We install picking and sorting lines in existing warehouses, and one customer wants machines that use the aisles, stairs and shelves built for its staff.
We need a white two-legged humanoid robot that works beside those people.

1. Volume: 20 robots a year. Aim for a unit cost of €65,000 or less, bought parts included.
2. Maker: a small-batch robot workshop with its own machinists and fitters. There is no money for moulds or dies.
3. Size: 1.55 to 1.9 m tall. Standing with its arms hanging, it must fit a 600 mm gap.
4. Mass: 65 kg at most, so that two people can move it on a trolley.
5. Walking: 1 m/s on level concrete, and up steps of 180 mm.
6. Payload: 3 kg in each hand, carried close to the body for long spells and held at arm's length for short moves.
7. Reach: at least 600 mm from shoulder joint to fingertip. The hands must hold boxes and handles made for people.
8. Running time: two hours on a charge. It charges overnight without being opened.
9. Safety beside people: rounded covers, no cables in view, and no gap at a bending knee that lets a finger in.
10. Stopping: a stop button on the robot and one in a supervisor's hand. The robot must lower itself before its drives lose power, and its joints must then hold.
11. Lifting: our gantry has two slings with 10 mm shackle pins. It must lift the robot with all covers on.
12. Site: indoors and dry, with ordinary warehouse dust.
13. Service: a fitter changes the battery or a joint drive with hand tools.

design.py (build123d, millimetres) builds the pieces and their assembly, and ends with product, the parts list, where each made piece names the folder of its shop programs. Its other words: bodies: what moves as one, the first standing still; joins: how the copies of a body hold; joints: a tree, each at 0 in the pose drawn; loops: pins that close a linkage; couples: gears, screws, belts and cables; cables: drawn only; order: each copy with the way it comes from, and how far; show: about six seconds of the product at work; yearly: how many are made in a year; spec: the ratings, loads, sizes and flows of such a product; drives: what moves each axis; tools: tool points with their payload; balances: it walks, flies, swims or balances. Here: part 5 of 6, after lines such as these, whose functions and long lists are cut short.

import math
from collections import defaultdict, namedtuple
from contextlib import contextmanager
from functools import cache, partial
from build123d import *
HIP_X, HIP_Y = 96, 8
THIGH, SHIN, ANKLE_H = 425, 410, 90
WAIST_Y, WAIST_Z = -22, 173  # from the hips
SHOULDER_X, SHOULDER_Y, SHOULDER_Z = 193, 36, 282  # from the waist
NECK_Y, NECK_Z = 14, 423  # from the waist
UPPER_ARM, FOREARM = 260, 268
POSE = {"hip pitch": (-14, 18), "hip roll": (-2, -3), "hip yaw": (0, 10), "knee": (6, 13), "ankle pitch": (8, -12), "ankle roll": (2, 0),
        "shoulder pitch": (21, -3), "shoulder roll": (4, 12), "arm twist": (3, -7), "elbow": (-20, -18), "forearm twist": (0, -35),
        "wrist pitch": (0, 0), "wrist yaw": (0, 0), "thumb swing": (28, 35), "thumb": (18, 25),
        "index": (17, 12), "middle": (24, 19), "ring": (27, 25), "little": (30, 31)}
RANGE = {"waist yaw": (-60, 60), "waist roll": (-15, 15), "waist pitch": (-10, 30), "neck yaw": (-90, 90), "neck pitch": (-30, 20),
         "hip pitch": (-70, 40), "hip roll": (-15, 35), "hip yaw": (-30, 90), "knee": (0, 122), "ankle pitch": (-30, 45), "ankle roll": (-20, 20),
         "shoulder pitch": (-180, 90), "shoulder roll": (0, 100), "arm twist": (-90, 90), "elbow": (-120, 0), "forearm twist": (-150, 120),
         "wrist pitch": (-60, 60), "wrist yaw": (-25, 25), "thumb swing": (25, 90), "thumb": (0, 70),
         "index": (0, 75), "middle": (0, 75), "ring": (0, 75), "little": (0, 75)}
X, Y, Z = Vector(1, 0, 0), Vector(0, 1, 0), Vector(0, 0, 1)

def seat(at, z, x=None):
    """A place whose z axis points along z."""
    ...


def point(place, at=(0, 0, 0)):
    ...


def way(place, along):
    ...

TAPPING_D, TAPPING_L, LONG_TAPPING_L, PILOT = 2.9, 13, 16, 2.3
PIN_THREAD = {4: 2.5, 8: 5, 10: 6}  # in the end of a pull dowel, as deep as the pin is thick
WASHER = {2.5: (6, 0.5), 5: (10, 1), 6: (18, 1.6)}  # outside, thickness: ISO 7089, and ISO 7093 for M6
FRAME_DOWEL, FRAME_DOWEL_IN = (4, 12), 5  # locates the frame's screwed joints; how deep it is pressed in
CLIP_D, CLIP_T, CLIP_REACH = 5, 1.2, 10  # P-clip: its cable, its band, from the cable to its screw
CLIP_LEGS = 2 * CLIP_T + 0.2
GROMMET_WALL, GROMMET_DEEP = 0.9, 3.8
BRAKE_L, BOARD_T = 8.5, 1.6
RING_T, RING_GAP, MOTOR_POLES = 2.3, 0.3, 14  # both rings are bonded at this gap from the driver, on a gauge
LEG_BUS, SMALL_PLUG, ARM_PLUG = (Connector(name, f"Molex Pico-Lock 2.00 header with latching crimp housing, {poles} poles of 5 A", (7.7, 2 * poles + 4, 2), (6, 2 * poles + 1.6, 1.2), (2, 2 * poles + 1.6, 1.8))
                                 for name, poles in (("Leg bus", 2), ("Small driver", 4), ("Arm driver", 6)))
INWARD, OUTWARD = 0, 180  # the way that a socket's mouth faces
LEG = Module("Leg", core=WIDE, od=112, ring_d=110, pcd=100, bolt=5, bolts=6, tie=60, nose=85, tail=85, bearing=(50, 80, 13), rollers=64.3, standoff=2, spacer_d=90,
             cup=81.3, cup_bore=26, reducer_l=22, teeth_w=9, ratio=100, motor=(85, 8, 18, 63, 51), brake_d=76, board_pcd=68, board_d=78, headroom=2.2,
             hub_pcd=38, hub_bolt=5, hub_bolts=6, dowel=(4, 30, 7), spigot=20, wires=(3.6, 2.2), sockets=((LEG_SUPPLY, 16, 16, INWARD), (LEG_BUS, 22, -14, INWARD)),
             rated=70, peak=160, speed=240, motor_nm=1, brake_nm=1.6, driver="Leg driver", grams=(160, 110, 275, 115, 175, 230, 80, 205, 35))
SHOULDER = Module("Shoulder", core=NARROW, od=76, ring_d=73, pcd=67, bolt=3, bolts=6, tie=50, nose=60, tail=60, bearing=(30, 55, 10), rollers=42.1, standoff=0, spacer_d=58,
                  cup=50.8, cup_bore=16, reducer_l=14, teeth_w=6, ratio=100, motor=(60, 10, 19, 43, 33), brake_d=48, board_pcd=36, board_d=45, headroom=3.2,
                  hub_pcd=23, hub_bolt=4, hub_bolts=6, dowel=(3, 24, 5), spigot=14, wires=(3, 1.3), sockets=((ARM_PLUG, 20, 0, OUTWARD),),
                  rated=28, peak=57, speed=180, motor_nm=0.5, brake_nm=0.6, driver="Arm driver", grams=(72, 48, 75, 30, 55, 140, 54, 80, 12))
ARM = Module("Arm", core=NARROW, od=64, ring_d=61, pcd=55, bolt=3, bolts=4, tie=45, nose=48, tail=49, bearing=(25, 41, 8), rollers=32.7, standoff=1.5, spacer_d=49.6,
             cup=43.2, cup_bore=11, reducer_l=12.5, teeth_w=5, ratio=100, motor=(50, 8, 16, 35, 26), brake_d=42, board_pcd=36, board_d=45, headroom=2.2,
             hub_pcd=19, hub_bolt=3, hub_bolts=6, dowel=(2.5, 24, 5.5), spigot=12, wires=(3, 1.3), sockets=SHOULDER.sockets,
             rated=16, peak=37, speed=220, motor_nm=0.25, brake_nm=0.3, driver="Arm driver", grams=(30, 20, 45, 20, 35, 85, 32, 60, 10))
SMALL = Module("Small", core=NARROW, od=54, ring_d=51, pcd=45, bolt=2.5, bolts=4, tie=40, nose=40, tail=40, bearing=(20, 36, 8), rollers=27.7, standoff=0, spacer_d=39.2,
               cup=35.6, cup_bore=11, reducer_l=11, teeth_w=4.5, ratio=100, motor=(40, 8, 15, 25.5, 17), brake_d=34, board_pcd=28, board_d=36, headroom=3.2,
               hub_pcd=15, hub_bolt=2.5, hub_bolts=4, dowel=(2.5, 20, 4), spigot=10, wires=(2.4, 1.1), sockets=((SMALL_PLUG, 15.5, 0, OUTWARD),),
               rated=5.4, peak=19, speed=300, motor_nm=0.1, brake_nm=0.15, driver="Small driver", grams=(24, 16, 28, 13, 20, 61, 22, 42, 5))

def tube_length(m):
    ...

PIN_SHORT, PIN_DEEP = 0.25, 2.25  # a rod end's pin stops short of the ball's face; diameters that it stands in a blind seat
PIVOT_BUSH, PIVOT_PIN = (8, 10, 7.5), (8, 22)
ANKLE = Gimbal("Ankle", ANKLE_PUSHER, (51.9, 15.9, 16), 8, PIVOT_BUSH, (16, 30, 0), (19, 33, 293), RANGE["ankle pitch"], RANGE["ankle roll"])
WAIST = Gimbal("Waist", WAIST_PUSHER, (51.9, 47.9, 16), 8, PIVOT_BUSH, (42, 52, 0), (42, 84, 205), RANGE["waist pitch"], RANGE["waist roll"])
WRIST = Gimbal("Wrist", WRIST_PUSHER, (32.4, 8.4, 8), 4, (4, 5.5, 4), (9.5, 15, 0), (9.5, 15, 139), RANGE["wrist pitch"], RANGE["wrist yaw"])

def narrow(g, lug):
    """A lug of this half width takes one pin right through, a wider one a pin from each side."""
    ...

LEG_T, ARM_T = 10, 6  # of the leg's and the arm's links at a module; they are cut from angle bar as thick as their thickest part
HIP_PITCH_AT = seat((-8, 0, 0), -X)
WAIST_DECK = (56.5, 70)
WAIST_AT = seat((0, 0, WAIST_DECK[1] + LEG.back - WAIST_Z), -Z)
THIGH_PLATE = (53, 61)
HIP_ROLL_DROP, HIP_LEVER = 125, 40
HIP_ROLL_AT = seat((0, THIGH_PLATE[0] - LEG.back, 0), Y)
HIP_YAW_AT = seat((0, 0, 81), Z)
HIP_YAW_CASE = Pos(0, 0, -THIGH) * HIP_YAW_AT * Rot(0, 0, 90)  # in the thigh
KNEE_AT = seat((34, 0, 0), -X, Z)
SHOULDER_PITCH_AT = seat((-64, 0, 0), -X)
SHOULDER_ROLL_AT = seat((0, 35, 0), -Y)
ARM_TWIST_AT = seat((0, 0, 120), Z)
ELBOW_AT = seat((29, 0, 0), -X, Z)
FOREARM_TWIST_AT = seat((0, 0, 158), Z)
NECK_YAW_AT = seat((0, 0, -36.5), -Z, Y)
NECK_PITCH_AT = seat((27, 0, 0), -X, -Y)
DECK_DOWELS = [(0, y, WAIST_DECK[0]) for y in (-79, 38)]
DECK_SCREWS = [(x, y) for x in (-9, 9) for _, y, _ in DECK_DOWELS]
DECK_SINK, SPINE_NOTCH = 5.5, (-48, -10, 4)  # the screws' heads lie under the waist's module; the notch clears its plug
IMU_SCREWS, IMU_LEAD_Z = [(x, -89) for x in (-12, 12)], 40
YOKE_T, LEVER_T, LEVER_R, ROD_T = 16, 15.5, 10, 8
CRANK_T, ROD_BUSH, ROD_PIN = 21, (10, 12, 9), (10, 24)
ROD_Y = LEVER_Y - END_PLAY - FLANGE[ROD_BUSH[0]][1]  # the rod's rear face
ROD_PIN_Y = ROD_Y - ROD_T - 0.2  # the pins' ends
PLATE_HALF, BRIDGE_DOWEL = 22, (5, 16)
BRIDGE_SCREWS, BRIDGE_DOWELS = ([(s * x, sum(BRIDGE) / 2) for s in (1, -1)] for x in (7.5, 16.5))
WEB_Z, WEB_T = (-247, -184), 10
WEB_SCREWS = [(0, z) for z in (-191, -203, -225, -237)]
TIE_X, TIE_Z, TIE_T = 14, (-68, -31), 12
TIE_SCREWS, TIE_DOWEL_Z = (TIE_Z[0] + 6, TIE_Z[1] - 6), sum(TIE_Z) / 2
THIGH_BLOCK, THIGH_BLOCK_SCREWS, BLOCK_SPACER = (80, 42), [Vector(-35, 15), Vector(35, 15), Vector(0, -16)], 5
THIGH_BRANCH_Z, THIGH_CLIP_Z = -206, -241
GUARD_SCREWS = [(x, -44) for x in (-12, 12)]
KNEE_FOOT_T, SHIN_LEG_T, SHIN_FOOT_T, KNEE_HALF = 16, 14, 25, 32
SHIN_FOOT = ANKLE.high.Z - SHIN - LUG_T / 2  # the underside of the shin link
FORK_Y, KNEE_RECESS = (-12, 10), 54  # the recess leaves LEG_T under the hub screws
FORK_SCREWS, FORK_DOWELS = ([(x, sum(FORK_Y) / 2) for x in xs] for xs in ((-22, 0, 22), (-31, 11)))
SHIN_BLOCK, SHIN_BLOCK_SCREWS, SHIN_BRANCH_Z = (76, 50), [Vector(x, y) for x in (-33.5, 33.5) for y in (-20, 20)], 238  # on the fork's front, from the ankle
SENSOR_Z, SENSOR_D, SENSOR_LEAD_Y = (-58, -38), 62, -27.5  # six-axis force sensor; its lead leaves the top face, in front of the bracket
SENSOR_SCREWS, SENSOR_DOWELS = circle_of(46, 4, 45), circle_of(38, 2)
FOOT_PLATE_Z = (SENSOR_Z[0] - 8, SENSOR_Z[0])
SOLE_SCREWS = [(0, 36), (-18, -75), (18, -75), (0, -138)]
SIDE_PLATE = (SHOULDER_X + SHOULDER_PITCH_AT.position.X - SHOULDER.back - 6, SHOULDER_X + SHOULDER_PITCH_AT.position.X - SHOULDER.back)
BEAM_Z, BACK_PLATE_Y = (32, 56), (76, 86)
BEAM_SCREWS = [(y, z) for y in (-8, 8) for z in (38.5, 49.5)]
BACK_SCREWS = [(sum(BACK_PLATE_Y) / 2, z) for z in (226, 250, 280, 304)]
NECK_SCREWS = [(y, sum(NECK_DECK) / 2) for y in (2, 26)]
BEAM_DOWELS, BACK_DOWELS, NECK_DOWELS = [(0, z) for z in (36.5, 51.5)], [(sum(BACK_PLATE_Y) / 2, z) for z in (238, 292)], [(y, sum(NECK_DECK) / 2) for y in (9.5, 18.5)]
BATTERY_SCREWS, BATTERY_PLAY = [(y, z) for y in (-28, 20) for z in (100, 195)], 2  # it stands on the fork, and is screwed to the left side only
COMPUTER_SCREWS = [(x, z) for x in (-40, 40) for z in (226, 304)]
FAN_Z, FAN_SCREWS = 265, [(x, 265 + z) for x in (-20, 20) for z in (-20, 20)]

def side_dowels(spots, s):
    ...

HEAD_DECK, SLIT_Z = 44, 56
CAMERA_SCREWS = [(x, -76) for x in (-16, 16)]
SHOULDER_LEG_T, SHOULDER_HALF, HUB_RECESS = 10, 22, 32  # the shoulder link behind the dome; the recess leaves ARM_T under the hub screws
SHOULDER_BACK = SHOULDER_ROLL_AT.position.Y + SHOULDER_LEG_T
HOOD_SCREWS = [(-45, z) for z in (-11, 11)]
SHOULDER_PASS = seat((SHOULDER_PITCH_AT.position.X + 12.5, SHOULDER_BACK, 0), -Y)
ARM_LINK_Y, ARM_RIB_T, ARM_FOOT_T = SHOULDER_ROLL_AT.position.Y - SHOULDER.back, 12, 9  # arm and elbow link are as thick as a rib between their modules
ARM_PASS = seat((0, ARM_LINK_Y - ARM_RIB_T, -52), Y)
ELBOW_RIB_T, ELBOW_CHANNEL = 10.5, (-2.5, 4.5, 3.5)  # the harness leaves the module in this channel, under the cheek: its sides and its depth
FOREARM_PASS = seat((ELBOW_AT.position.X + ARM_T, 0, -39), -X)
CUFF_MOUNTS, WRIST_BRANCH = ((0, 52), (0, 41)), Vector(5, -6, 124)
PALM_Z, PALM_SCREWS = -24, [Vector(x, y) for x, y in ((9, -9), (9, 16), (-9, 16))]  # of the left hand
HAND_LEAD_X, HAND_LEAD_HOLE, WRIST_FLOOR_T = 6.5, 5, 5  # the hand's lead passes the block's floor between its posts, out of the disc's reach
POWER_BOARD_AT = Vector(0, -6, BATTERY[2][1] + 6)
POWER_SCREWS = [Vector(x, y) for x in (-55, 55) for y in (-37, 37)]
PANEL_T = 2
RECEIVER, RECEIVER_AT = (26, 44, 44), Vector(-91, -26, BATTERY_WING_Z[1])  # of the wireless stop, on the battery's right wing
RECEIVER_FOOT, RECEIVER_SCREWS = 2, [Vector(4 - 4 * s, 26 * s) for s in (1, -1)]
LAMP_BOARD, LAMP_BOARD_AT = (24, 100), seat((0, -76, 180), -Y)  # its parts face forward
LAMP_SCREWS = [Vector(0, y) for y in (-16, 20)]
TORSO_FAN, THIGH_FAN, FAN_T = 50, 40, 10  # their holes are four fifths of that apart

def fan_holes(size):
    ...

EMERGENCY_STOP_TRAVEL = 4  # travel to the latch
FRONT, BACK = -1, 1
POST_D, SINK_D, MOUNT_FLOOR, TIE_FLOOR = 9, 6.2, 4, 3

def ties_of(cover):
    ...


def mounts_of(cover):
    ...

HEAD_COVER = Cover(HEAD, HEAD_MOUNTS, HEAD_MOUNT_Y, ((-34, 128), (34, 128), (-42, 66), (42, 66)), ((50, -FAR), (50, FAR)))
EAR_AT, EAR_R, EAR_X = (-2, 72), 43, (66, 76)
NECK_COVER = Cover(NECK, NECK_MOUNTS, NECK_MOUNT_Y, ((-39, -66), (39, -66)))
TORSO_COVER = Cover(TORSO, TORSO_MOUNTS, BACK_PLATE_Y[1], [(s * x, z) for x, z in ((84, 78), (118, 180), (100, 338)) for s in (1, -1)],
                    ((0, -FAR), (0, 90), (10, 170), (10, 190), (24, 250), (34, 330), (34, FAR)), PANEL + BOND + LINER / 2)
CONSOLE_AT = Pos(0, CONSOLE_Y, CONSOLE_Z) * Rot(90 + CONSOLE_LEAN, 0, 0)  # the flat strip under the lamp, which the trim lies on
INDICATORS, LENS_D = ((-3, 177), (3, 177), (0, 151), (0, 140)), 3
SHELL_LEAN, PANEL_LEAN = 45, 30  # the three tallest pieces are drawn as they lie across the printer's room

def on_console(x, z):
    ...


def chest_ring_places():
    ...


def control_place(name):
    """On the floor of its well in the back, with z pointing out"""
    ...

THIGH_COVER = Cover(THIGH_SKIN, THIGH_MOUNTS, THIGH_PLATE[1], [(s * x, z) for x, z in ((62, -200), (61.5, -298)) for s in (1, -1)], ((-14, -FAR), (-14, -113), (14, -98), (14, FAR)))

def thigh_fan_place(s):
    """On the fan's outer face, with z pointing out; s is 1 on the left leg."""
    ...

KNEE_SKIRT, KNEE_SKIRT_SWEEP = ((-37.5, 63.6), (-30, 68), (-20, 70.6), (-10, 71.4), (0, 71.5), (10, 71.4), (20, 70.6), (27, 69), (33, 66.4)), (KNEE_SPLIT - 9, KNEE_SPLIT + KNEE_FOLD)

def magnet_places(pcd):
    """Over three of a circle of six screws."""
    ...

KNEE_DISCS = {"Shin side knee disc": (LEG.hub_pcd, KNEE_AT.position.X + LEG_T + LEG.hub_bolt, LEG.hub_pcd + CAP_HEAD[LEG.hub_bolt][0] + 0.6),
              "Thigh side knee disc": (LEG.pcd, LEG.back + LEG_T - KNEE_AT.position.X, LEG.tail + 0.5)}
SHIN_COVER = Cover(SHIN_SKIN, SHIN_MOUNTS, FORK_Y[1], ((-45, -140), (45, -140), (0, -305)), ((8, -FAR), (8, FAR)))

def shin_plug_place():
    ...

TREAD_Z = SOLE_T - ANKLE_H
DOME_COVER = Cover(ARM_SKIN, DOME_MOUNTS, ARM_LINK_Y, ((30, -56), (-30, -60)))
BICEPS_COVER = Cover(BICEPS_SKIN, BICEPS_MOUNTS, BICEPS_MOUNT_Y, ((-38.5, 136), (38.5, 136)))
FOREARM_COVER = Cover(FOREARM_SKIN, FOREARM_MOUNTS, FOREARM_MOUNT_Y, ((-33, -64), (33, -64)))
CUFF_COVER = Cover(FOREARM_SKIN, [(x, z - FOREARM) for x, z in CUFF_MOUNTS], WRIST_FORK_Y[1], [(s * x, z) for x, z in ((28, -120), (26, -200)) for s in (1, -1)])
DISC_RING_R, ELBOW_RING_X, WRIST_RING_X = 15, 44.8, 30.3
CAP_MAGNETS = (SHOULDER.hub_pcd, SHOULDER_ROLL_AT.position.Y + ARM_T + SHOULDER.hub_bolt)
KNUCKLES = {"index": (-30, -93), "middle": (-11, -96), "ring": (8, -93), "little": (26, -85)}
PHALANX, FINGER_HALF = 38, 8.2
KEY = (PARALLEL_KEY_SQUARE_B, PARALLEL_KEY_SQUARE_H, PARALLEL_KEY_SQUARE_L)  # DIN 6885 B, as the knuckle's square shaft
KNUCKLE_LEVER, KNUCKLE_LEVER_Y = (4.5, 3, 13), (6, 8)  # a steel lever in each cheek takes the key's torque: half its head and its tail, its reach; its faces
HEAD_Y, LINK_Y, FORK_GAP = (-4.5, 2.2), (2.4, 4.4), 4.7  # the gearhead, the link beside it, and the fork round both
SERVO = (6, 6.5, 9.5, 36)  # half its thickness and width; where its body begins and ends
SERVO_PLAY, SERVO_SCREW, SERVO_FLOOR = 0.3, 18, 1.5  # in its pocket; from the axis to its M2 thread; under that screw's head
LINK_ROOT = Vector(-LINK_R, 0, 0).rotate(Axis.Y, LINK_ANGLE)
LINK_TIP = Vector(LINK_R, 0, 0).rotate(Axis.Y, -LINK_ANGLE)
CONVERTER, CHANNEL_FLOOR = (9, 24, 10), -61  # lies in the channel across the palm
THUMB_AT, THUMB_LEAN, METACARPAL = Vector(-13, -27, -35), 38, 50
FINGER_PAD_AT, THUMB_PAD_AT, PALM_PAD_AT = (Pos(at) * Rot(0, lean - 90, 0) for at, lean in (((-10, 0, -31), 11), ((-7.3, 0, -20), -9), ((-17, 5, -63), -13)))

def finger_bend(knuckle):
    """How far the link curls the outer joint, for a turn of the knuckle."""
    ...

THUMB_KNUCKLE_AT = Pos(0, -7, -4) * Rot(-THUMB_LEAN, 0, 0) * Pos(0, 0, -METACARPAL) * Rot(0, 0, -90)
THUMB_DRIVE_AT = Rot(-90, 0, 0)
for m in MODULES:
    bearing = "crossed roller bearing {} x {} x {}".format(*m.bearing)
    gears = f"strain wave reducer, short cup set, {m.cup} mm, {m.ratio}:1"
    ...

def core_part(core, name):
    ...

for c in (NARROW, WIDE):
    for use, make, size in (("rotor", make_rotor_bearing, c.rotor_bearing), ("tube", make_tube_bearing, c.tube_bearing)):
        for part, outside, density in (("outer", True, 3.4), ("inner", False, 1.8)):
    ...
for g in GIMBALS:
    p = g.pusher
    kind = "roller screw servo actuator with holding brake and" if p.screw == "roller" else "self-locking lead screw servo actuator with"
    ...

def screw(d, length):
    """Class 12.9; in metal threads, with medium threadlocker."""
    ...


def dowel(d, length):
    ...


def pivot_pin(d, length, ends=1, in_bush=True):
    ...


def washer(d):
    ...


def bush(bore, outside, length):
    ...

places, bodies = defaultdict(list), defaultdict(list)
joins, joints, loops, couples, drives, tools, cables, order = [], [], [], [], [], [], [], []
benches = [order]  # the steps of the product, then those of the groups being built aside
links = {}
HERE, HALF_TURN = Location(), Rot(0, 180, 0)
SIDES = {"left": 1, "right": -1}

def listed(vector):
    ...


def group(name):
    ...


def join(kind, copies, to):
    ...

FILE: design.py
class Link:

    def __init__(self, body, frame):
        self.body, self.frame = body, frame
        links.setdefault(body, self)

    def __mul__(self, place):
        return Link(self.body, self.frame * place)

    def put(self, piece, place=HERE):
        places[piece].append(self.frame * place)
        copy = f"{piece}-{len(places[piece])}"
        bodies[self.body].append(copy)
        return copy

    def bring(self, copies, along=None, travel=0):
        """One step of the order; along is the side that the copies come from."""
        step = {"put": [copies] if isinstance(copies, str) else list(copies)}
        benches[-1].append(step if along is None else {**step, "from": listed(way(self.frame, along)), "travel": travel})
        return copies

    def fit(self, piece, place=HERE, along=None, travel=0, **joined):
        copy = self.bring(self.put(piece, place), along, travel)
        for kind, to in joined.items():
            join(kind, copy, to)
        return copy

    def fit_all(self, piece, spots, along, travel, **joined):
        copies = self.bring([self.put(piece, place) for place in spots], along, travel)
        for kind, to in joined.items():
            join(kind, copies, to)
        return copies

    def screws(self, d, length, heads, along, aside=None):
        piece = screw(d, length) if d != TAPPING_D else "Tapping screw" if length == TAPPING_L else "Long tapping screw"
        copies = self.fit_all(piece, [seat(p, along) for p in heads], along, length + 2)
        self.detour(aside)
        return copies

    def dowels(self, spots, out, owner, size=FRAME_DOWEL, deep=FRAME_DOWEL_IN):
        """Pressed into a face of their owner, from which they stand out."""
        self.fit_all(dowel(*size), [seat(Vector(p) - out * deep, out) for p in spots], out, size[1], press=owner)

    def retain(self, d, at, out):
        """A screw and washer in the end of a pin of that diameter."""
        size = PIN_THREAD[d]
        self.fit(washer(size), seat(at, out), out, 5)
        self.screws(size, d, [at + out * WASHER[size][1]], out)

    def detour(self, aside):
        """The last step's copies come from this side first, where something lies further along their axis."""
        if aside:
            step = benches[-1][-1]
            moves = step.get("path") or [listed(Vector(step.pop("from")) * step.pop("travel"))]
            step["path"] = [*moves, listed(way(self.frame, aside))]

    def joint(self, name, kind, body, axis, frame, **more):
        joints.append({"name": name, "type": kind, "on": self.body, "moves": body, "at": listed(frame.position), "axis": listed(way(self.frame, axis)), **more})
        return Link(body, frame)

    def hinge(self, name, body, axis, angle=0, **more):
        return self.joint(name, "hinge", body, axis, self.frame * Location((0, 0, 0), axis, angle), **more)

    def axis(self, side, name, body, axis):
        angle = POSE[name][side == "right"] if side else 0
        return self.hinge(named(side, name), named(side, body), axis, angle, range=[limit - angle for limit in RANGE[name]])


def named(side, name):
    return f"{side} {name}".strip()


def sided(side, name):
    return f"{side} {name}".capitalize()


def cable(d, *runs):
    """Each run is a link and the corners on it; corners are rounded to a little over three diameters."""
    corners = [(link.body, point(link.frame, p)) for link, *points in runs for p in points]
    stops = [(*corners[0], corners[1][1] - corners[0][1])]
    for (_, a), (body, b), (_, c) in zip(corners, corners[1:], corners[2:]):
        before, after = (b - a).normalized(), (c - b).normalized()
        leg = 3.1 * d * math.tan(math.radians(before.get_angle(after)) / 2)
        stops += [(body, b - before * leg, before), (body, b + after * leg, after)] if leg > 0.3 else [(body, b, after)]
    stops.append((*corners[-1], corners[-1][1] - corners[-2][1]))
    cables.append({"d": d, "finish": "black rubber", "through": [[body, listed(at), listed(along.normalized())] for body, at, along in stops]})


def hub_screw_length(m, t):
    return min(n for n in (22, 25, 30, 35, 40) if n >= t + m.reducer_z + m.hub_bolt)


def joint_module(m, joint, case, output, sense=1, drive=None, thread_l=5, plug_from=None, buried=False, looped=True):
    """Builds a module aside and bolts it to its link; case and output are its seats on the two links, sense its z along the joint's axis. Gives its housing and bolts.
    The plugs of a buried module go in before it is seated, with the harness drawn through the link; plug_from is the side that another one is reached from.
    looped: the plugs' leads branch from the harness at the tube's mouth."""
    spin = case.hinge(f"{joint} rotor", f"{joint} rotor", Z)
    part, middle = (lambda name: f"{m.name} {name}"), partial(core_part, m.core)
    sockets = [(c, case * Pos(x, y, m.board_top) * Rot(0, 0, facing), facing) for c, x, y, facing in m.sockets]

    def bearing(kind, z, side, outer_on, inner_on):
        return case.bring([link.put(middle(f"{kind} bearing {name} ring"), Pos(0, 0, z)) for link, name in ((outer_on, "outer"), (inner_on, "inner"))], side, 40)

    def plug_in():
        for c, mouth, _ in sockets:
            mouth.fit(f"{c.name} plug", HERE, -X, c.nose[0] + 0.3)
            case.detour(Z * (m.length - m.board_top + 0.5))
            case.detour(plug_from)

    with group(f"{joint} end plate") as closing:
        case.fit(part("end plate"))
        case.fit(middle("wave washer"), Pos(0, 0, m.rear_z + m.rotor_width), -Z, 10)
    with group(f"{joint} rotor") as rotor_set:
        shaft = spin.fit(part("rotor shaft"))
        rotor = spin.fit(part("rotor"), HERE, Z, 50, glue=shaft)
        front, rear = (bearing("rotor", z, side, case, spin) for z, side in ((m.journal_z, -Z), (m.rear_z, Z)))
        steady = bearing("tube", m.shaft_end - m.core.tube_bearing[2], Z, spin, output)
    with group(f"{joint} motor") as motor:
        shell = case.fit(part("motor housing"))
        stator = case.fit(part("stator"), HERE, Z, 40, glue=shell)
        case.bring(rotor_set, Z, 60)
        wave = spin.fit(part("reducer input"), HERE, -Z, 20)
        spin.fit(middle("rotor circlip"), Pos(0, 0, m.input_z), -Z, 10, snap=shaft)
    with group(f"{joint} driver") as driver:
        board = case.fit(m.driver, Pos(0, 0, m.board_z))
        for c, mouth, _ in sockets:
            mouth.fit(f"{c.name} socket", HERE, Z, 10, solder=board)
    with group(f"{joint} module") as whole:
        housing = case.fit(part("bearing housing"))
        case.fit(part("seal"), HERE, -Z, 10, press=housing)
        outer, inner = case.bring([case.put(part("bearing outer ring")), output.put(part("bearing inner ring"))], Z, 30)
        case.fit(part("bearing spacer"), HERE, Z, 20)
        flange = output.fit(part("output flange"), HERE, -Z, 25, press=inner)
        output.fit_all(dowel(*m.dowel[:2]), [Pos(p - Z * m.dowel[2]) for p in m.dowel_places], -Z, m.dowel[1], press=flange)  # and retaining compound
        if m.standoff:
            output.fit(part("clamp ring"), Pos(0, 0, m.bearing_end), Z, 20)
        _, cup = case.bring([case.put(part("reducer ring")), output.put(part("reducer output"))], Z, 30)
        case.bring(motor, Z, 30)
        case.bring(closing, Z, 30)
        _, disc = case.bring([case.put(part("brake")), spin.put(part("brake disc"))], Z, 20)
        spin.fit(middle("rotor encoder ring"), Pos(0, 0, m.board_z - RING_GAP - RING_T), Z, 10, glue=shaft)
        tube = output.fit(part("cable tube"), HERE, Z, m.length + 5, glue=flange)
        output.fit(part("cable liner"), HERE, Z, m.length + 5, glue=tube)
        case.bring(driver, Z, 15)
        case.screws(2, 16, [p + Z * m.board_top for p in m.board_places], Z)
        output.fit(middle("output encoder ring"), Pos(0, 0, tube_length(m) - RING_T), Z, 10, glue=tube)
        case.fit(part("module cover"), HERE, Z, 30)
        case.screws(m.tie_d, m.tie, [p + Z * m.shoulder for p in m.tie_places], -Z)
        if buried:
            plug_in()
    join("press", [front[1], rear[1]], shaft)
    join("glue", [wave, disc, steady[0]], shaft)  # retaining compound takes the play out of the flats
    join("glue", front[0], shell)
    join("glue", steady[1], tube)
    join("press", outer, housing)
    couples.append({"follows": f"{joint} rotor", "drive": joint, "ratio": -sense * m.ratio, "between": [wave, cup], "unit": True})
    # A hip roll module turns the crank, and its axis one to one through the rod; it is listed as that axis' drive
    drives.append({"joint": drive or joint, "by": [stator, rotor], "rated": m.rated, "peak": m.peak, "speed": m.speed, "brake": True})
    cable(m.wires[0], (case, m.lead_place + Z * (m.plate_z - 0.4), m.lead_place + Z * m.board_z))
    for c, mouth, facing in sockets if looped else ():
        d, end = m.wires[1] if c is not LEG_BUS else 1, -c.grip[0]
        for k in (1.2, -1.2) if c is not LEG_BUS else (0,):
            start = (end, k, c.socket[2] / 2)
            if facing == OUTWARD:
                turn, over = end - 3.2 * d, start[2] + 6.4 * d
                cable(d, (mouth, start, (turn, k, start[2]), (turn, k, over)), (case, (2, -k, m.board_top + over)))
            else:
                y = point(case.frame.inverse() * mouth.frame).Y
                cable(d, (mouth, start, (end - 4 * d - k, k, start[2] + 0.7)), (case, (-k, math.copysign(2, y), tube_length(m) + 2.4)))
    case.bring(whole, -Z, m.length - m.back + 10)
    bolts = case.screws(m.bolt, m.tie + thread_l, [p + Z * m.shoulder for p in m.bolt_places], -Z)
    if not buried:
        plug_in()
    return shell, bolts


def hub_screws(m, output, t, aside=None):
    """Through a link of thickness t and the flange, into the reducer's output."""
    return output.screws(m.hub_bolt, hub_screw_length(m, t), [p - Z * t for p in m.hub_places], -Z, aside)


def fit_grommet(m, link, at, owner, t=0):
    """In the bore that ends t short of the place at."""
    link.fit(f"{m.name} grommet", at * Pos(0, 0, -t), way(at, -Z), GROMMET_DEEP + 1, glue=owner)


def line_pass(link, at, owner, t):
    """A grommet at each edge of a harness bore through a wall of thickness t."""
    for edge in (at, at * Pos(0, 0, t) * HALF_TURN):
        fit_grommet(ARM, link, edge, owner)


def on_output(m, link, piece, at, t, aside=None, harness=True):
    copy = link.fit(piece, HERE, way(at, -Z), 12)
    if harness:
        fit_grommet(m, link, at, copy, t)
        (link * at).detour(aside)
    hub_screws(m, link * at, t, aside)
    return copy


def fork_bushes(g, upper, fork):
    for s in (1, -1):
        upper.fit(bush(*g.bush), seat((s * g.cheek, 0, 0), X * s), X * -s, 12, press=fork)
        upper.detour(Z * -40)


def rod_end_pins(g, link, owner, ball):
    """For the pair of balls at that place."""
    d, end = g.pusher.ball[3], ball.X + g.pusher.ball[2] / 2 - PIN_SHORT
    lug = ball.X - g.pusher.ball[2] / 2
    sides, pin = ((1,), pivot_pin(d, 2 * end, 2, False)) if narrow(g, lug) else ((1, -1), pivot_pin(d, round(g.pusher.ball[2] + PIN_DEEP * d), 1, False))
    for s in sides:
        link.fit(pin, seat((s * end, ball.Y, ball.Z), X * -s), X * s, 2 * end, press=owner)


def bushed_cross(g, name, cross_link):
    with group(f"{name} cross") as whole:
        middle = cross_link.fit(f"{g.name} cross")
        for s in (1, -1):
            cross_link.fit(bush(*g.bush), seat((0, s * g.cross[1] / 2, 0), Y * -s), Y * s, 12, press=middle)
    return whole, middle


def pitch_pins(g, cross_link, middle, length):
    for s in (1, -1):
        cross_link.fit(pivot_pin(g.pin, length), seat((s * (g.cross[0] / 2 - 1.75 * g.pin + length), 0, 0), X * -s), X * s, length + 2, press=middle)


def actuators(g, name, upper, lower, lug, axes):
    """Both push rod actuators between two links; they drive the pitch and the roll axis together. They hang on the upper pins, and are then pinned to the lower link's lug."""
    p, parts = g.pusher, []
    for s, hand in ((1, "left"), (-1, "right")):
        unit = f"{name} {hand} actuator"
        top, foot = upper * Pos(s * g.high.X, g.high.Y, g.high.Z), lower * Pos(s * g.low.X, g.low.Y, 0)
        line = top.frame.position - foot.frame.position
        up, out = line.normalized(), line.length - g.length
        sideways = way(top.frame, X)
        turn = Location(Plane(origin=(0, 0, 0), z_dir=up, x_dir=sideways - up * sideways.dot(up)))
        here = Link(top.body, Pos(top.frame.position) * turn)
        case = here.joint(f"{unit} eye", "ball", unit, Z, here.frame)
        ram = case.joint(f"{unit} stroke", "slide", f"{unit} rod", -Z, Pos(foot.frame.position) * turn, range=[round(end - out, 2) for end in g.stroke])
        loops.append({"between": [ram.body, lower.body], "type": "ball", "at": listed(foot.frame.position), "axis": listed(up)})
        balls = [end.put(f"{g.name} rod end ball", Rot(0, 90, 0)) for end in (top, foot)]
        parts.append([case.put(f"{g.name} actuator"), ram.put(f"{g.name} push rod")])
        upper.bring(parts[-1] + balls, X * s, 40)
    rod_end_pins(g, lower, lug, g.low)
    for link, ball in ((upper, g.high), (lower, g.low)):
        for s in (1, -1):
            link.retain(p.ball[3], Vector(s * (ball.X + p.ball[2] / 2), ball.Y, ball.Z), X * s)
    # One actuator is listed at each axis, with the torque of both; the wrist's "brake" is its self-locking screws
    for (axis, other), by, lever in zip((axes, axes[::-1]), parts, (g.low.Y, g.low.X)):
        rated, peak = (round(2 * force * lever / 1000, 1) for force in p.newtons)
        drives.append({"joint": axis, "by": by, "with": other, "rated": rated, "peak": peak, "speed": round(math.degrees(p.speed / lever)), "brake": True})


def close_cover(link, cover, front, back, travel, lift=0):
    """lift: degrees above level that the back half comes from."""
    link.bring(back, Y.rotate(Axis.X, lift), travel)
    link.screws(3, 10, [p + Y * MOUNT_FLOOR for p in mounts_of(cover)], Y)
    link.bring(front, -Y, travel)
    link.screws(TAPPING_D, TAPPING_L, [p + Y * TIE_FLOOR for p in ties_of(cover)], Y)


def lined(link, name, outer, inner, side, slant=0):
    """A white half shell with the black one that is bonded under its edge; slant: how far toward +x that one comes from."""
    with group(name) as half:
        shell = link.fit(outer)
        link.fit(inner, HERE, Vector(slant, -side, 0).normalized(), 100, glue=shell)
    return half


def hang_on_magnets(link, piece, pcd, z, screws):
    """A cap that is pulled off by hand: each of its magnets sits on the nearest of the screws."""
    with group(f"{link.body} {piece.lower()}") as whole:
        cap = link.fit(piece)
        magnets = link.fit_all("Magnet", [Pos(p + Z * z) for p in magnet_places(pcd)], -Z, 15, glue=cap)
    link.bring(whole, Z, 30)
    for magnet in magnets:
        join("magnet", magnet, min(screws, key=lambda copy: (position(copy) - position(magnet)).length))


def position(copy):
    piece, _, number = copy.rpartition("-")
    return places[piece][int(number) - 1].position


def flipped_cover(cover, s):
    return cover._replace(ties=[(s * x, z) for x, z in cover.ties], mounts=[(s * x, z) for x, z in cover.mounts])


def fuse_block(link, piece, screws):
    """link's frame is the board's underside."""
    link.fit_all("Board spacer", [Pos(p) for p in screws], Z, 10)
    link.fit(piece, HERE, Z, 10)
    link.screws(3, 12, [p + Z * BOARD_T for p in screws], Z)


def thigh_block(s):
    return seat((s * (WEB_T / 2 + BLOCK_SPACER), 0, THIGH_BRANCH_Z), X * s, Y * s)


SHIN_BLOCK_AT = seat((0, FORK_Y[0] - BLOCK_SPACER, SHIN_BRANCH_Z - SHIN), -Y)

def build_thigh(side, yoke, thigh, knee):
    s = SIDES[side]
    flip = HERE if s > 0 else HALF_TURN
    drop, roll = Pos(0, 0, -HIP_ROLL_DROP), POSE["hip roll"][s < 0]
    crank = (thigh * drop).hinge(f"{side} hip crank", f"{side} hip crank", Y * -s, -roll) * flip
    rod_link = (crank * Pos(HIP_LEVER, ROD_Y, 0) * flip).hinge(f"{side} hip rod", f"{side} hip rod", Y * -s, roll) * drop.inverse()
    loops.append({"between": [rod_link.body, yoke.body], "at": listed(rod_link.frame.position), "axis": listed(way(thigh.frame, Y))})
    rod_pin, plates = seat((HIP_LEVER, ROD_PIN_Y, 0), Y), {}
    for end, name in ((BACK, "Rear"), (FRONT, "Front")):
        with group(f"{side} {name.lower()} thigh plate") as plates[end]:
            plate = thigh.fit(f"{name} thigh plate")
            thigh.fit(bush(*PIVOT_BUSH), seat((0, end * THIGH_PLATE[0], 0), Y * end), Y * -end, 12, press=plate)
    with group(f"{side} hip yoke") as pivots:
        fork = (yoke * flip).fit("Hip yoke")
        fit_grommet(LEG, yoke * flip, HIP_PITCH_AT, fork, YOKE_T)
        (yoke * flip).fit(pivot_pin(*ROD_PIN), rod_pin, -Y, 25, press=fork)
        for end in (FRONT, BACK):
            yoke.fit(pivot_pin(*PIVOT_PIN), seat((0, end * THIGH_PLATE[1], 0), Y * -end), Y * end, 22, press=fork)
    with group(f"{side} hip crank") as lever:
        arm = crank.fit("Hip crank")
        fit_grommet(LEG, crank, HIP_ROLL_AT, arm, LEG_T)
        crank.fit(pivot_pin(*ROD_PIN), rod_pin, -Y, 25, press=arm)
    with group(f"{side} hip rod") as tie_rod:
        bar = rod_link.fit("Hip rod")
        rod_link.fit_all(bush(*ROD_BUSH), [seat((0, 0, z), -Y) for z in (0, -HIP_ROLL_DROP)], Y, 12, press=bar)
    with group(f"{side} thigh tie") as tie:
        bar = thigh.fit("Thigh tie", Pos(s * TIE_X, 0, 0))
        for end in (FRONT, BACK):
            thigh.dowels([(s * TIE_X, end * THIGH_PLATE[0], TIE_DOWEL_Z)], Y * end, bar, BRIDGE_DOWEL, BRIDGE_DOWEL[1] / 2)
    with group(f"{side} thigh web") as web:
        thigh.fit("Thigh web")
        fuse_block(thigh * thigh_block(s), "Thigh fuse block", THIGH_BLOCK_SCREWS)
        clip = thigh * seat((s * WEB_T / 2, 0, THIGH_CLIP_Z), X * s)
        clip.fit("Cable clip", HERE, Z, 10)
        clip.screws(4, 10, [(CLIP_REACH, 0, CLIP_LEGS)], Z)
    with group(f"{side} thigh bridge") as bridge:
        plate = thigh.fit("Thigh bridge")
        for end in (FRONT, BACK):
            thigh.dowels([(x, end * THIGH_PLATE[0], z) for x, z in BRIDGE_DOWELS], Y * end, plate, BRIDGE_DOWEL, BRIDGE_DOWEL[1] / 2)
        joint_module(LEG, f"{side} hip yaw", thigh * HIP_YAW_CASE, knee * HIP_YAW_AT, s, thread_l=10)
    thigh.bring(plates[BACK])
    joint_module(LEG, f"{side} hip crank", thigh * drop * HIP_ROLL_AT, crank * HIP_ROLL_AT, -s, f"{side} hip roll", THIGH_PLATE[1] - THIGH_PLATE[0] + 2)
    crank.bring(lever, -Y, 12)
    hub_screws(LEG, crank * HIP_ROLL_AT, LEG_T)
    thigh.bring(pivots, -Y, 15)
    thigh.bring(tie_rod, -Y, 15)
    for link in (yoke * flip, crank):
        link.retain(ROD_PIN[0], rod_pin.position, -Y)
    for end, parts in ((BACK, (tie, web, bridge)), (FRONT, (plates[FRONT],))):
        for part in parts:
            thigh.bring(part, -Y, 15)
        face = end * THIGH_PLATE[1]
        thigh.screws(5, 20, [(s * TIE_X, face, z) for z in TIE_SCREWS], Y * end)
        thigh.screws(4, 16, [(x, face, z) for x, z in WEB_SCREWS[:2]], Y * end)
        thigh.screws(4, 10, [(x, face - 4 * end, z) for x, z in BRIDGE_SCREWS + WEB_SCREWS[2:]], Y * end)


def build_knee(side, knee, shin):
    on_output(LEG, knee, "Knee link", HIP_YAW_AT, KNEE_FOOT_T)
    knee.fit("Knee guard", HERE, -Y, 80)
    knee.screws(3, 12, [(*p, HIP_YAW_AT.position.Z - KNEE_FOOT_T - MOUNT_FLOOR) for p in GUARD_SCREWS], -Z)
    motor, bolts = joint_module(LEG, f"{side} knee", knee * KNEE_AT, shin * KNEE_AT, -1, thread_l=LEG_T)
    barrel = knee.fit("Knee barrel", KNEE_AT, X, 80, glue=motor)
    knee.fit("Knee skirt", Rot(180 + KNEE_SKIRT_SWEEP[0], 0, 0), -Z.rotate(Axis.X, 8), 90, glue=barrel)
    with group(f"{side} shin link") as frame:
        ankle = shin * Pos(0, 0, -SHIN)
        fork = ankle.fit("Shin fork")
        fork_bushes(ANKLE, ankle, fork)
        shin.dowels([(*p, SHIN_FOOT) for p in FORK_DOWELS], Z, fork)
        link = shin.fit("Shin link", HERE, Z, 10)
        shin.screws(6, 35, [(*p, SHIN_FOOT + SHIN_FOOT_T) for p in FORK_SCREWS], Z)
        fit_grommet(LEG, shin, KNEE_AT, link, LEG_T)
        rod_end_pins(ANKLE, ankle, link, ANKLE.high)
        fuse_block(shin * SHIN_BLOCK_AT, "Shin fuse block", SHIN_BLOCK_SCREWS)
    shin.bring(frame, X, 60)
    return (hub_screws(LEG, shin * KNEE_AT, LEG_T), bolts), fork


def build_ankle(side, ankle, cross_link, foot):
    whole, middle = bushed_cross(ANKLE, f"{side} ankle", cross_link)
    ankle.bring(whole, -Z, 30)
    pitch_pins(ANKLE, cross_link, middle, PIVOT_PIN[1])
    with group(f"{side} foot bracket") as heel:
        sensor = foot.fit("Force sensor")
        for z, out in zip(SENSOR_Z, (-Z, Z)):
            foot.dowels([p + Z * z for p in SENSOR_DOWELS], out, sensor)
        bracket = foot.fit("Foot bracket", HERE, Z, 10)
        foot.screws(5, 16, [p + Z * (SENSOR_Z[1] + 8) for p in SENSOR_SCREWS], Z)
    foot.bring(heel, -Z, 30)
    foot.fit(pivot_pin(8, 35), seat((0, -18, 0), Y), -Y, 40, press=bracket)
    actuators(ANKLE, f"{side} ankle", ankle, foot, bracket, (f"{side} ankle pitch", f"{side} ankle roll"))


def build_shoe(side, foot):
    with group(f"{side} shoe") as shoe:
        midsole = foot.fit(sided(side, "midsole"))
        foot.fit("Foot plate", HERE, Z, 30)
        foot.screws(4, 12, [(*p, FOOT_PLATE_Z[0] - 6) for p in SOLE_SCREWS], -Z)
        foot.fit(sided(side, "shoe"), HERE, Z, 40, glue=midsole)
    foot.bring(shoe, -Z, 100)
    foot.screws(5, 16, [p + Z * FOOT_PLATE_Z[0] for p in SENSOR_SCREWS], -Z)
    lie = Pos(0, 0, -ANKLE_H) if side == "left" else Pos(0, 0, TREAD_Z) * HALF_TURN
    for sole in ("Fore sole", "Heel sole"):
        foot.fit(sole, lie, -Z, 10, glue=midsole)


def build_leg(side, pelvis):
    s = SIDES[side]
    flip = HERE if s > 0 else HALF_TURN
    hip = pelvis * Pos(s * HIP_X, 0, 0)
    yoke = hip.axis(side, "hip pitch", "hip yoke", X)
    thigh = yoke.axis(side, "hip roll", "thigh", Y * -s)
    knee = (thigh * Pos(0, 0, -THIGH)).axis(side, "hip yaw", "knee link", Z * s)
    shin = knee.axis(side, "knee", "shin", X)
    ankle = shin * Pos(0, 0, -SHIN)
    cross_link = ankle.axis(side, "ankle pitch", "ankle cross", X)
    foot = cross_link.axis(side, "ankle roll", "foot", Y * -s)
    joint_module(LEG, f"{side} hip pitch", hip * flip * HIP_PITCH_AT, yoke * flip * HIP_PITCH_AT, -s, thread_l=10, buried=True)
    with group(f"{side} leg") as leg:
        build_thigh(side, yoke, thigh, knee)
        knee_screws, fork = build_knee(side, knee, shin)
        build_ankle(side, ankle, cross_link, foot)
        halves = []
        for end, half in ((FRONT, "Front"), (BACK, "Back")):
            with group(f"{side} {half.lower()} shin") as whole:
                shell = shin.fit(f"{half} shin shell")
                shin.fit(f"{half} ankle cover", HERE, Y * -end, 60, glue=shell)
                if end == FRONT:
                    shin.fit("Shin plug", shin_plug_place(), way(shin_plug_place(), Z), 10, glue=shell)
            halves.append(whole)
        close_cover(shin, SHIN_COVER, *halves, 100)
        for k in (1, -1):
            ankle.fit("Ankle disc", seat((0, 0, 0), X * k), X * k, 15, glue=fork)
        for link, (piece, (pcd, z, _)), screws in zip((shin * seat((0, 0, 0), X, -Z), knee * seat((0, 0, 0), -X, Z)), KNEE_DISCS.items(), knee_screws):
            hang_on_magnets(link, piece, pcd, z, screws)
        build_shoe(side, foot)
    yoke.bring(leg, X * s, 150)
    hub_screws(LEG, yoke * flip * HIP_PITCH_AT, YOKE_T)
    front = lined(thigh, f"{side} front thigh", sided(side, "front thigh shell"), sided(side, "front hip cover"), FRONT, -0.3 * s)
    with group(f"{side} cooled thigh") as back:
        thigh.bring(lined(thigh, f"{side} back thigh", sided(side, "back thigh shell"), sided(side, "back hip cover"), BACK))
        fan = thigh * thigh_fan_place(s) * Pos(0, 0, -FAN_T)
        fan.fit("Thigh fan", HERE, -Z, 10)
        fan.screws(TAPPING_D, LONG_TAPPING_L, fan_holes(THIGH_FAN), -Z)
    close_cover(thigh, THIGH_COVER, front, back, 150)


FINGER_DRIVE = {"rated": 0.45, "peak": 1.1, "speed": 65, "brake": True}  # the "brake" is the self-locking worm


def finger_drive(case, output, joint):
    unit = case.bring([case.put("Finger drive"), output.put("Finger drive hub", Rot(-90, 0, 0))])
    drives.append({"joint": joint, "by": unit, **FINGER_DRIVE})
    return unit


def knuckle_key(link, phalanx, hub, cheeks=(1, -1)):
    """The levers are bonded in their pockets, and the key in them and in the drive's hub."""
    levers = [link.fit("Knuckle lever", seat(Y * s * KNUCKLE_LEVER_Y[0], Y * s, X * -s), Y * s, 10, glue=phalanx) for s in cheeks]
    join("glue", [*levers, hub], link.fit("Key", Pos(0, 0, -KEY[1] / 2) * Rot(0, 0, 90), Y * cheeks[0], 20))


def drive_screw(case, side=-1):
    case.screws(2, 5, [(side * (SERVO[0] + SERVO_FLOOR), 0, SERVO_SCREW)], X * side)


def build_finger(side, name, knuckle):
    finger, angle = f"{side} {name}", POSE[name][side == "right"]
    proximal = knuckle.axis(side, name, f"{name} proximal", Y)
    distal = (proximal * Pos(0, 0, -PHALANX)).hinge(f"{finger} curl", f"{finger} distal", Y, finger_bend(angle))
    reach = point(knuckle.frame.inverse() * distal.frame, LINK_TIP) - LINK_ROOT
    tie = (knuckle * Pos(LINK_ROOT)).hinge(f"{finger} link", f"{finger} link", Y)
    loops.append({"between": [tie.body, distal.body], "at": listed(point(distal.frame, LINK_TIP + Y * LINK_Y[0])), "axis": listed(way(knuckle.frame, Y))})
    with group(finger) as whole:
        case, hub = finger_drive(knuckle, proximal, finger)
        tie.fit("Finger link", seat(Y * LINK_Y[0], Y, reach.normalized()), Y, 10)
        tip = distal.fit("Distal phalanx", HERE, -Z, 30)
        for link, at, owner in ((knuckle, LINK_ROOT, case), (distal, LINK_TIP, tip)):
            link.fit(dowel(2, 8), seat(at + Y * (LINK_Y[1] + 0.1), -Y), Y, 12, glue=owner)
        phalanx = proximal.fit("Proximal phalanx", HERE, X, 30)
        knuckle_key(proximal, phalanx, hub)
        proximal.fit(dowel(3, 16), seat((0, -8, -PHALANX), Y), Y, 20, glue=phalanx)
        distal.fit("Tip pad", FINGER_PAD_AT, way(FINGER_PAD_AT, Z), 5, glue=tip)
    knuckle.bring(whole, -Z, 40)
    drive_screw(knuckle)


def build_hand(side, hand):
    s = SIDES[side]
    palm, pad = hand.fit(sided(side, "palm")), PALM_PAD_AT.position
    out = way(PALM_PAD_AT, Z)
    out = Vector(s * out.X, 0, out.Z)
    hand.fit("Palm pad", seat((s * pad.X, pad.Y, pad.Z), out, Y.cross(out)), out, 5, glue=palm)
    for name, (y, z) in KNUCKLES.items():
        build_finger(side, name, hand * Pos(0, y, z) * Rot(0, 0, 90 - 90 * s))
    base = hand * Pos(s * THUMB_AT.X, THUMB_AT.Y, THUMB_AT.Z)
    root = base.axis(side, "thumb swing", "thumb root", Z * -s)
    knuckle = root * THUMB_KNUCKLE_AT
    tip = knuckle.axis(side, "thumb", "thumb tip", Y)
    with group(f"{side} thumb tip") as end:
        _, hub = finger_drive(knuckle, tip, f"{side} thumb")
        phalanx = tip.fit("Thumb tip", HERE, -Z, 20)
        knuckle_key(tip, phalanx, hub)
        tip.fit("Tip pad", THUMB_PAD_AT, way(THUMB_PAD_AT, Z), 5, glue=phalanx)
    with group(f"{side} thumb") as thumb:
        _, hub = finger_drive(base * THUMB_DRIVE_AT, root * THUMB_DRIVE_AT, f"{side} thumb swing")
        ball = root.fit("Thumb root", HERE, -Y, 20)
        knuckle_key(root * THUMB_DRIVE_AT, ball, hub, (-1,))
        knuckle.bring(end, -Z, 40)
        drive_screw(knuckle)
    hand.bring(thumb, -Y, 50)
    drive_screw(base * THUMB_DRIVE_AT, -s)
    block_copy = hand.fit("Wrist block", HERE, Z, 10)
    hand.fit("Lead sleeve", Pos(s * HAND_LEAD_X, 0, PALM_Z), Z, 10, glue=block_copy)
    hand.screws(TAPPING_D, TAPPING_L, [(s * p.X, p.Y, PALM_Z + WRIST_FLOOR_T) for p in PALM_SCREWS], Z)
    hand.fit("Hand converter", Pos(11 * s, 0, CHANNEL_FLOOR), X * s, 20, glue=palm)
    hand.fit(sided(side, "hand back"), HERE, X * s, 30, glue=palm)
    tools.append({"on": palm, "at": listed(point(hand.frame, (-20 * s, 0, -85))), "payload_kg": 3})
    return block_copy


def build_wrist(side, wrist):
    s = SIDES[side]
    cross_link = wrist.axis(side, "wrist pitch", "wrist cross", X)
    hand = cross_link.axis(side, "wrist yaw", "hand", Y * s)
    fork = on_output(SMALL, wrist, "Wrist fork", FOREARM_TWIST_AT, ARM_T, Y * -50)
    fork_bushes(WRIST, wrist, fork)
    rod_end_pins(WRIST, wrist, fork, WRIST.high)
    wrist.fit("Wrist fuse block", Pos(WRIST_BRANCH), -Y, 20, glue=fork)
    whole, middle = bushed_cross(WRIST, f"{side} wrist", cross_link)
    wrist.bring(whole, -Z, 20)
    pitch_pins(WRIST, cross_link, middle, 10)
    with group(f"{side} hand") as whole:
        block_copy = build_hand(side, hand)
    hand.bring(whole, -Z, 20)
    hand.fit(pivot_pin(4, 22), seat((0, -12, 0), Y), -Y, 25, press=block_copy)
    hand.fit("Wrist guard", HERE, -Y, 20, glue=block_copy)
    actuators(WRIST, f"{side} wrist", wrist, hand, block_copy, (f"{side} wrist pitch", f"{side} wrist yaw"))
    cuff, halves = wrist * Pos(0, 0, FOREARM), []
    for end, half in ((FRONT, "front"), (BACK, "back")):
        with group(f"{side} {half} cuff") as whole:
            shell = cuff.fit(sided(side, f"{half} cuff shell"))
            for piece in [sided(side, f"{half} wrist sleeve")] + ["Cuff insert"] * (end == FRONT):
                cuff.fit(piece, HERE, Y * -end, 50, glue=shell)
        halves.append(whole)
    close_cover(cuff, CUFF_COVER, *halves, 60)
    cap = wrist.fit("Wrist disc", seat((0, 0, 0), X * s), X * s, 20, glue=fork)
    wrist.fit("Disc ring", seat(X * s * WRIST_RING_X, X * s), X * s, 10, glue=cap)


def build_arm(side, torso):
    s = SIDES[side]
    flip = HERE if s > 0 else HALF_TURN
    root = torso * Pos(s * SHOULDER_X, SHOULDER_Y, SHOULDER_Z)
    shoulder = root.axis(side, "shoulder pitch", "shoulder", X)
    arm = shoulder.axis(side, "shoulder roll", "upper arm", Y * -s)
    elbow = (arm * Pos(0, 0, -UPPER_ARM)).axis(side, "arm twist", "elbow link", Z * s)
    forearm = elbow.axis(side, "elbow", "forearm", X)
    wrist = (forearm * Pos(0, 0, -FOREARM)).axis(side, "forearm twist", "wrist", Z * s)
    joint_module(SHOULDER, f"{side} shoulder pitch", root * flip * SHOULDER_PITCH_AT, shoulder * flip * SHOULDER_PITCH_AT, -s, plug_from=X * -100)
    bracket = on_output(SHOULDER, shoulder * flip, "Shoulder link", SHOULDER_PITCH_AT, ARM_T)
    fit_grommet(SHOULDER, shoulder * flip, SHOULDER_ROLL_AT, bracket, ARM_T)
    line_pass(shoulder * flip, SHOULDER_PASS, bracket, SHOULDER_LEG_T)
    with group(f"{side} arm") as whole:
        line_pass(arm, ARM_PASS, arm.fit("Arm link"), ARM_RIB_T)
        joint_module(SHOULDER, f"{side} shoulder roll", arm * SHOULDER_ROLL_AT, shoulder * flip * SHOULDER_ROLL_AT, -s)
        joint_module(ARM, f"{side} arm twist", arm * Pos(0, 0, -UPPER_ARM) * ARM_TWIST_AT, elbow * ARM_TWIST_AT, s, plug_from=Y * 60)
        on_output(ARM, elbow, "Elbow link", ARM_TWIST_AT, ELBOW_RIB_T)
        motor, _ = joint_module(ARM, f"{side} elbow", elbow * ELBOW_AT, forearm * ELBOW_AT, -1, looped=False)
        elbow.fit("Elbow barrel", ELBOW_AT, X, 60, glue=motor)
        fit_grommet(ARM, forearm, FOREARM_PASS, on_output(ARM, forearm, "Forearm link", ELBOW_AT, ARM_T))
        joint_module(SMALL, f"{side} forearm twist", forearm * Pos(0, 0, -FOREARM) * FOREARM_TWIST_AT, wrist * FOREARM_TWIST_AT, s, plug_from=Y * -60)
        build_wrist(side, wrist)
        front, back = (forearm.put(f"{half} forearm shell") for half in ("Front", "Back"))
        close_cover(forearm, FOREARM_COVER, front, back, 90)
        for k in (1, -1):  # the discs come off with the back half, whose cheeks spring over the harness
            cap = forearm.fit("Elbow disc", seat((0, 0, 0), X * k), X * k, 15, glue=back)
            forearm.fit("Disc ring", seat(X * k * ELBOW_RING_X, X * k), X * k, 10, glue=cap)
        close_cover(elbow, BICEPS_COVER, *[elbow.put(f"{half} biceps shell") for half in ("Front", "Back")], 70)
    shoulder.bring(whole, -Y, 150)
    screws = hub_screws(SHOULDER, shoulder * flip * SHOULDER_ROLL_AT, ARM_T)
    close_cover(arm, flipped_cover(DOME_COVER, s), *[arm.put(sided(side, f"{half} dome shell")) for half in ("front", "back")], 90)
    hang_on_magnets(shoulder * seat((0, 0, 0), Y, X * -s), "Shoulder cap", *CAP_MAGNETS, screws)
    shoulder.fit(sided(side, "shoulder hood"), HERE, Z, 90)
    shoulder.screws(3, 10, [(s * x, SHOULDER_BACK + MOUNT_FLOOR, z) for x, z in HOOD_SCREWS], Y)


def side_pins(torso, owner, spots):
    for s in (1, -1):
        torso.dowels(side_dowels(spots, s), X * s, owner)


def build_neck(torso):
    base = torso * Pos(0, NECK_Y, NECK_Z)
    neck = base.axis("", "neck yaw", "neck", Z)
    head = neck.axis("", "neck pitch", "head", X)
    side_pins(torso, torso.fit("Neck deck"), NECK_DOWELS)
    joint_module(SMALL, "neck yaw", base * NECK_YAW_AT, neck * NECK_YAW_AT, -1)
    on_output(SMALL, neck, "Neck link", NECK_YAW_AT, ARM_T)
    joint_module(SMALL, "neck pitch", neck * NECK_PITCH_AT, head * NECK_PITCH_AT, -1, looped=False)
    on_output(SMALL, head, "Head carrier", NECK_PITCH_AT, ARM_T, harness=False)
    head.fit("Camera", HERE, Z, 10)
    head.screws(3, 12, [(*p, HEAD_DECK - ARM_T) for p in CAMERA_SCREWS], -Z)
    close_cover(base, NECK_COVER, base.put("Front neck sleeve"), base.put("Back neck sleeve"), 70)
    return head


def close_head(head):
    with group("face") as face:
        shell = head.fit("Face shell")
        head.fit("Light slit", HERE, -Y, 60, glue=shell)
        for s in (1, -1):
            ear = head * seat((0, *EAR_AT), X * s)
            cap = ear.fit("Ear disc", HERE, Z, 20, glue=shell)
            ear.fit("Ear ring", HERE, Z, 10, glue=cap)
            ear.fit("Ear button", HERE, Z, 10, glue=cap)
    close_cover(head, HEAD_COVER, face, head.put("Skull shell"), 200)


def build_torso(torso):
    with group("back plate") as back:
        plate = torso.fit("Back plate")
        side_pins(torso, plate, BACK_DOWELS)
        rod_end_pins(WAIST, torso, plate, WAIST.high)
        torso.fit("Computer", HERE, -Y, 10)
        torso.screws(3, 16, [(x, BACK_PLATE_Y[1], z) for x, z in COMPUTER_SCREWS], Y)
        torso.fit("Fan", seat((0, BACK_PLATE_Y[1], FAN_Z), Y), Y, 10)
        torso.screws(3, 16, [(x, BACK_PLATE_Y[1] + FAN_T, z) for x, z in FAN_SCREWS], Y)
    with group("neck") as neck:
        head = build_neck(torso)
    fork = torso.fit("Waist fork")
    fork_bushes(WAIST, torso, fork)
    side_pins(torso, fork, BEAM_DOWELS)
    for s in (1, -1):
        torso.fit("Torso side", Pos(0 if s > 0 else -sum(SIDE_PLATE), 0, 0), X * s, 10)
        torso.screws(5, 16, [(s * SIDE_PLATE[1], y, z) for y, z in BEAM_SCREWS], X * s)
        if s > 0:
            for part in (back, neck):
                torso.bring(part, -X, 20)
        torso.screws(4, 12, [(s * SIDE_PLATE[1], y, z) for y, z in BACK_SCREWS + NECK_SCREWS], X * s)
    return head


def fit_battery(torso):
    with group("battery") as battery:
        torso.fit("Battery")
        torso.fit("Power board", Pos(POWER_BOARD_AT), Z, 10)
        torso.screws(3, 8, [POWER_BOARD_AT + p + Z * BOARD_T for p in POWER_SCREWS], Z)
        torso.fit("Stop receiver", Pos(RECEIVER_AT), Z, 10)
        torso.screws(3, 8, [RECEIVER_AT + p + Z * RECEIVER_FOOT for p in RECEIVER_SCREWS], Z)
    torso.bring(battery, -Y, 130)  # it is changed the same way, with only the chest and the back off
    torso.fit_all(screw(4, 12), [seat((SIDE_PLATE[1], y, z), X) for y, z in BATTERY_SCREWS], X, 55)


def build_waist(pelvis):
    centre = pelvis * Pos(0, WAIST_Y, WAIST_Z)
    base = centre.axis("", "waist yaw", "waist base", Z)
    cross_link = base.axis("", "waist roll", "waist cross", Y)
    torso = cross_link.axis("", "waist pitch", "torso", X)
    joint_module(LEG, "waist yaw", centre * WAIST_AT, base * WAIST_AT, -1, thread_l=10, buried=True)
    posts = on_output(LEG, base, "Waist base", WAIST_AT, LEG_T)
    whole, middle = bushed_cross(WAIST, "waist", cross_link)
    base.bring(whole, Z, 30)
    base.fit(pivot_pin(8, 70), seat((0, -36, 0), Y), -Y, 75, press=posts)
    with group("torso") as frame:
        head = build_torso(torso)
    torso.bring(frame, Z, 40)
    pitch_pins(WAIST, cross_link, middle, PIVOT_PIN[1])
    actuators(WAIST, "waist", torso, base, posts, ("waist pitch", "waist roll"))
    fit_battery(torso)
    return torso, head


def panel_button(torso, name, moving, travel):
    """Both buttons latch by themselves."""
    panel = torso * control_place(name)
    holds = [panel.put(name)]
    slider = panel.joint(name.lower(), "slide", f"{name.lower()} {moving}", -Z, panel.frame, range=[0, travel], holds_by=holds)
    holds.append(slider.put(f"{name} {moving}"))
    panel.bring(holds, Z, 35)
    panel.fit(f"{name} nut", HERE, -Z, 35)
    return panel


def close_torso(torso):
    with group("chest") as chest:
        shell = torso.fit("Chest shell", Rot(-SHELL_LEAN, 0, 0))
        for piece in ("Chest lamp", "Rib panel", "Collar panel", "Left yoke panel", "Right yoke panel"):
            torso.fit(piece, HERE, -Y, 130, glue=shell)
        torso.fit("Chest trim", CONSOLE_AT, -Y, 20, glue=shell)
        for place in chest_ring_places():
            torso.fit("Chest ring", place, way(place, Z), 10, glue=shell)
        torso.fit_all("Indicator lens", [on_console(x, z) for x, z in INDICATORS], way(CONSOLE_AT, Z), 10, glue=shell)
        torso.fit("Lamp board", LAMP_BOARD_AT, Y, 20)
        (torso * LAMP_BOARD_AT).screws(TAPPING_D, TAPPING_L, LAMP_SCREWS, -Z)
    with group("back") as back:
        shell = torso.fit("Back shell", Rot(-SHELL_LEAN, 0, 0))
        torso.fit("Back panel", Rot(-PANEL_LEAN, 0, 0), Y, 130, glue=shell)
        panel_button(torso, "Power button", "plunger", 1.5)
        panel_button(torso, "Stop button", "head", EMERGENCY_STOP_TRAVEL).fit("Stop button contacts", HERE, -Z, 10)
        panel = torso * control_place("Charge socket") * Pos(0, 0, -PANEL_T)
        socket, insert, pins = panel.bring([panel.put(f"Charge socket{part}") for part in ("", " insert", " pins")], -Z, 35)
        join("press", [socket, pins], insert)
        panel.fit("Charge socket nut", HERE, Z, 35)
    close_cover(torso, TORSO_COVER, chest, back, 200)


def build_pelvis():
    pitch, roll, knee = (POSE[name][0] for name in ("hip pitch", "hip roll", "knee"))
    ankle = point(Rot(pitch, 0, 0) * Rot(0, -roll, 0) * Pos(0, 0, -THIGH) * Rot(knee, 0, 0), (0, 0, -SHIN))
    pelvis = Link("pelvis", Pos(0, HIP_Y, ANKLE_H - ankle.Z))
    pelvis.dowels(DECK_DOWELS, Z, pelvis.fit("Pelvis spine"))
    pelvis.fit("Pelvis deck", HERE, Z, 10)
    pelvis.screws(5, 16, [(*p, WAIST_DECK[1] - DECK_SINK) for p in DECK_SCREWS], Z)
    pelvis.fit("Inertial sensor", Pos(0, 0, WAIST_DECK[1]), Z, 10)
    pelvis.screws(3, 8, [(*p, WAIST_DECK[1] + 3) for p in IMU_SCREWS], Z)
    return pelvis


LEG_WIRE = 2.6  # 2.5 mm2 under thin-walled PTFE; a leg's two lie side by side
PAIR = (0.52 * LEG_WIRE, -0.52 * LEG_WIRE)
STANDING_PLUG, LYING_PLUG = BOARD_T + 20, BOARD_T + 2.6  # over a fuse block's underside: where wires leave its plugs
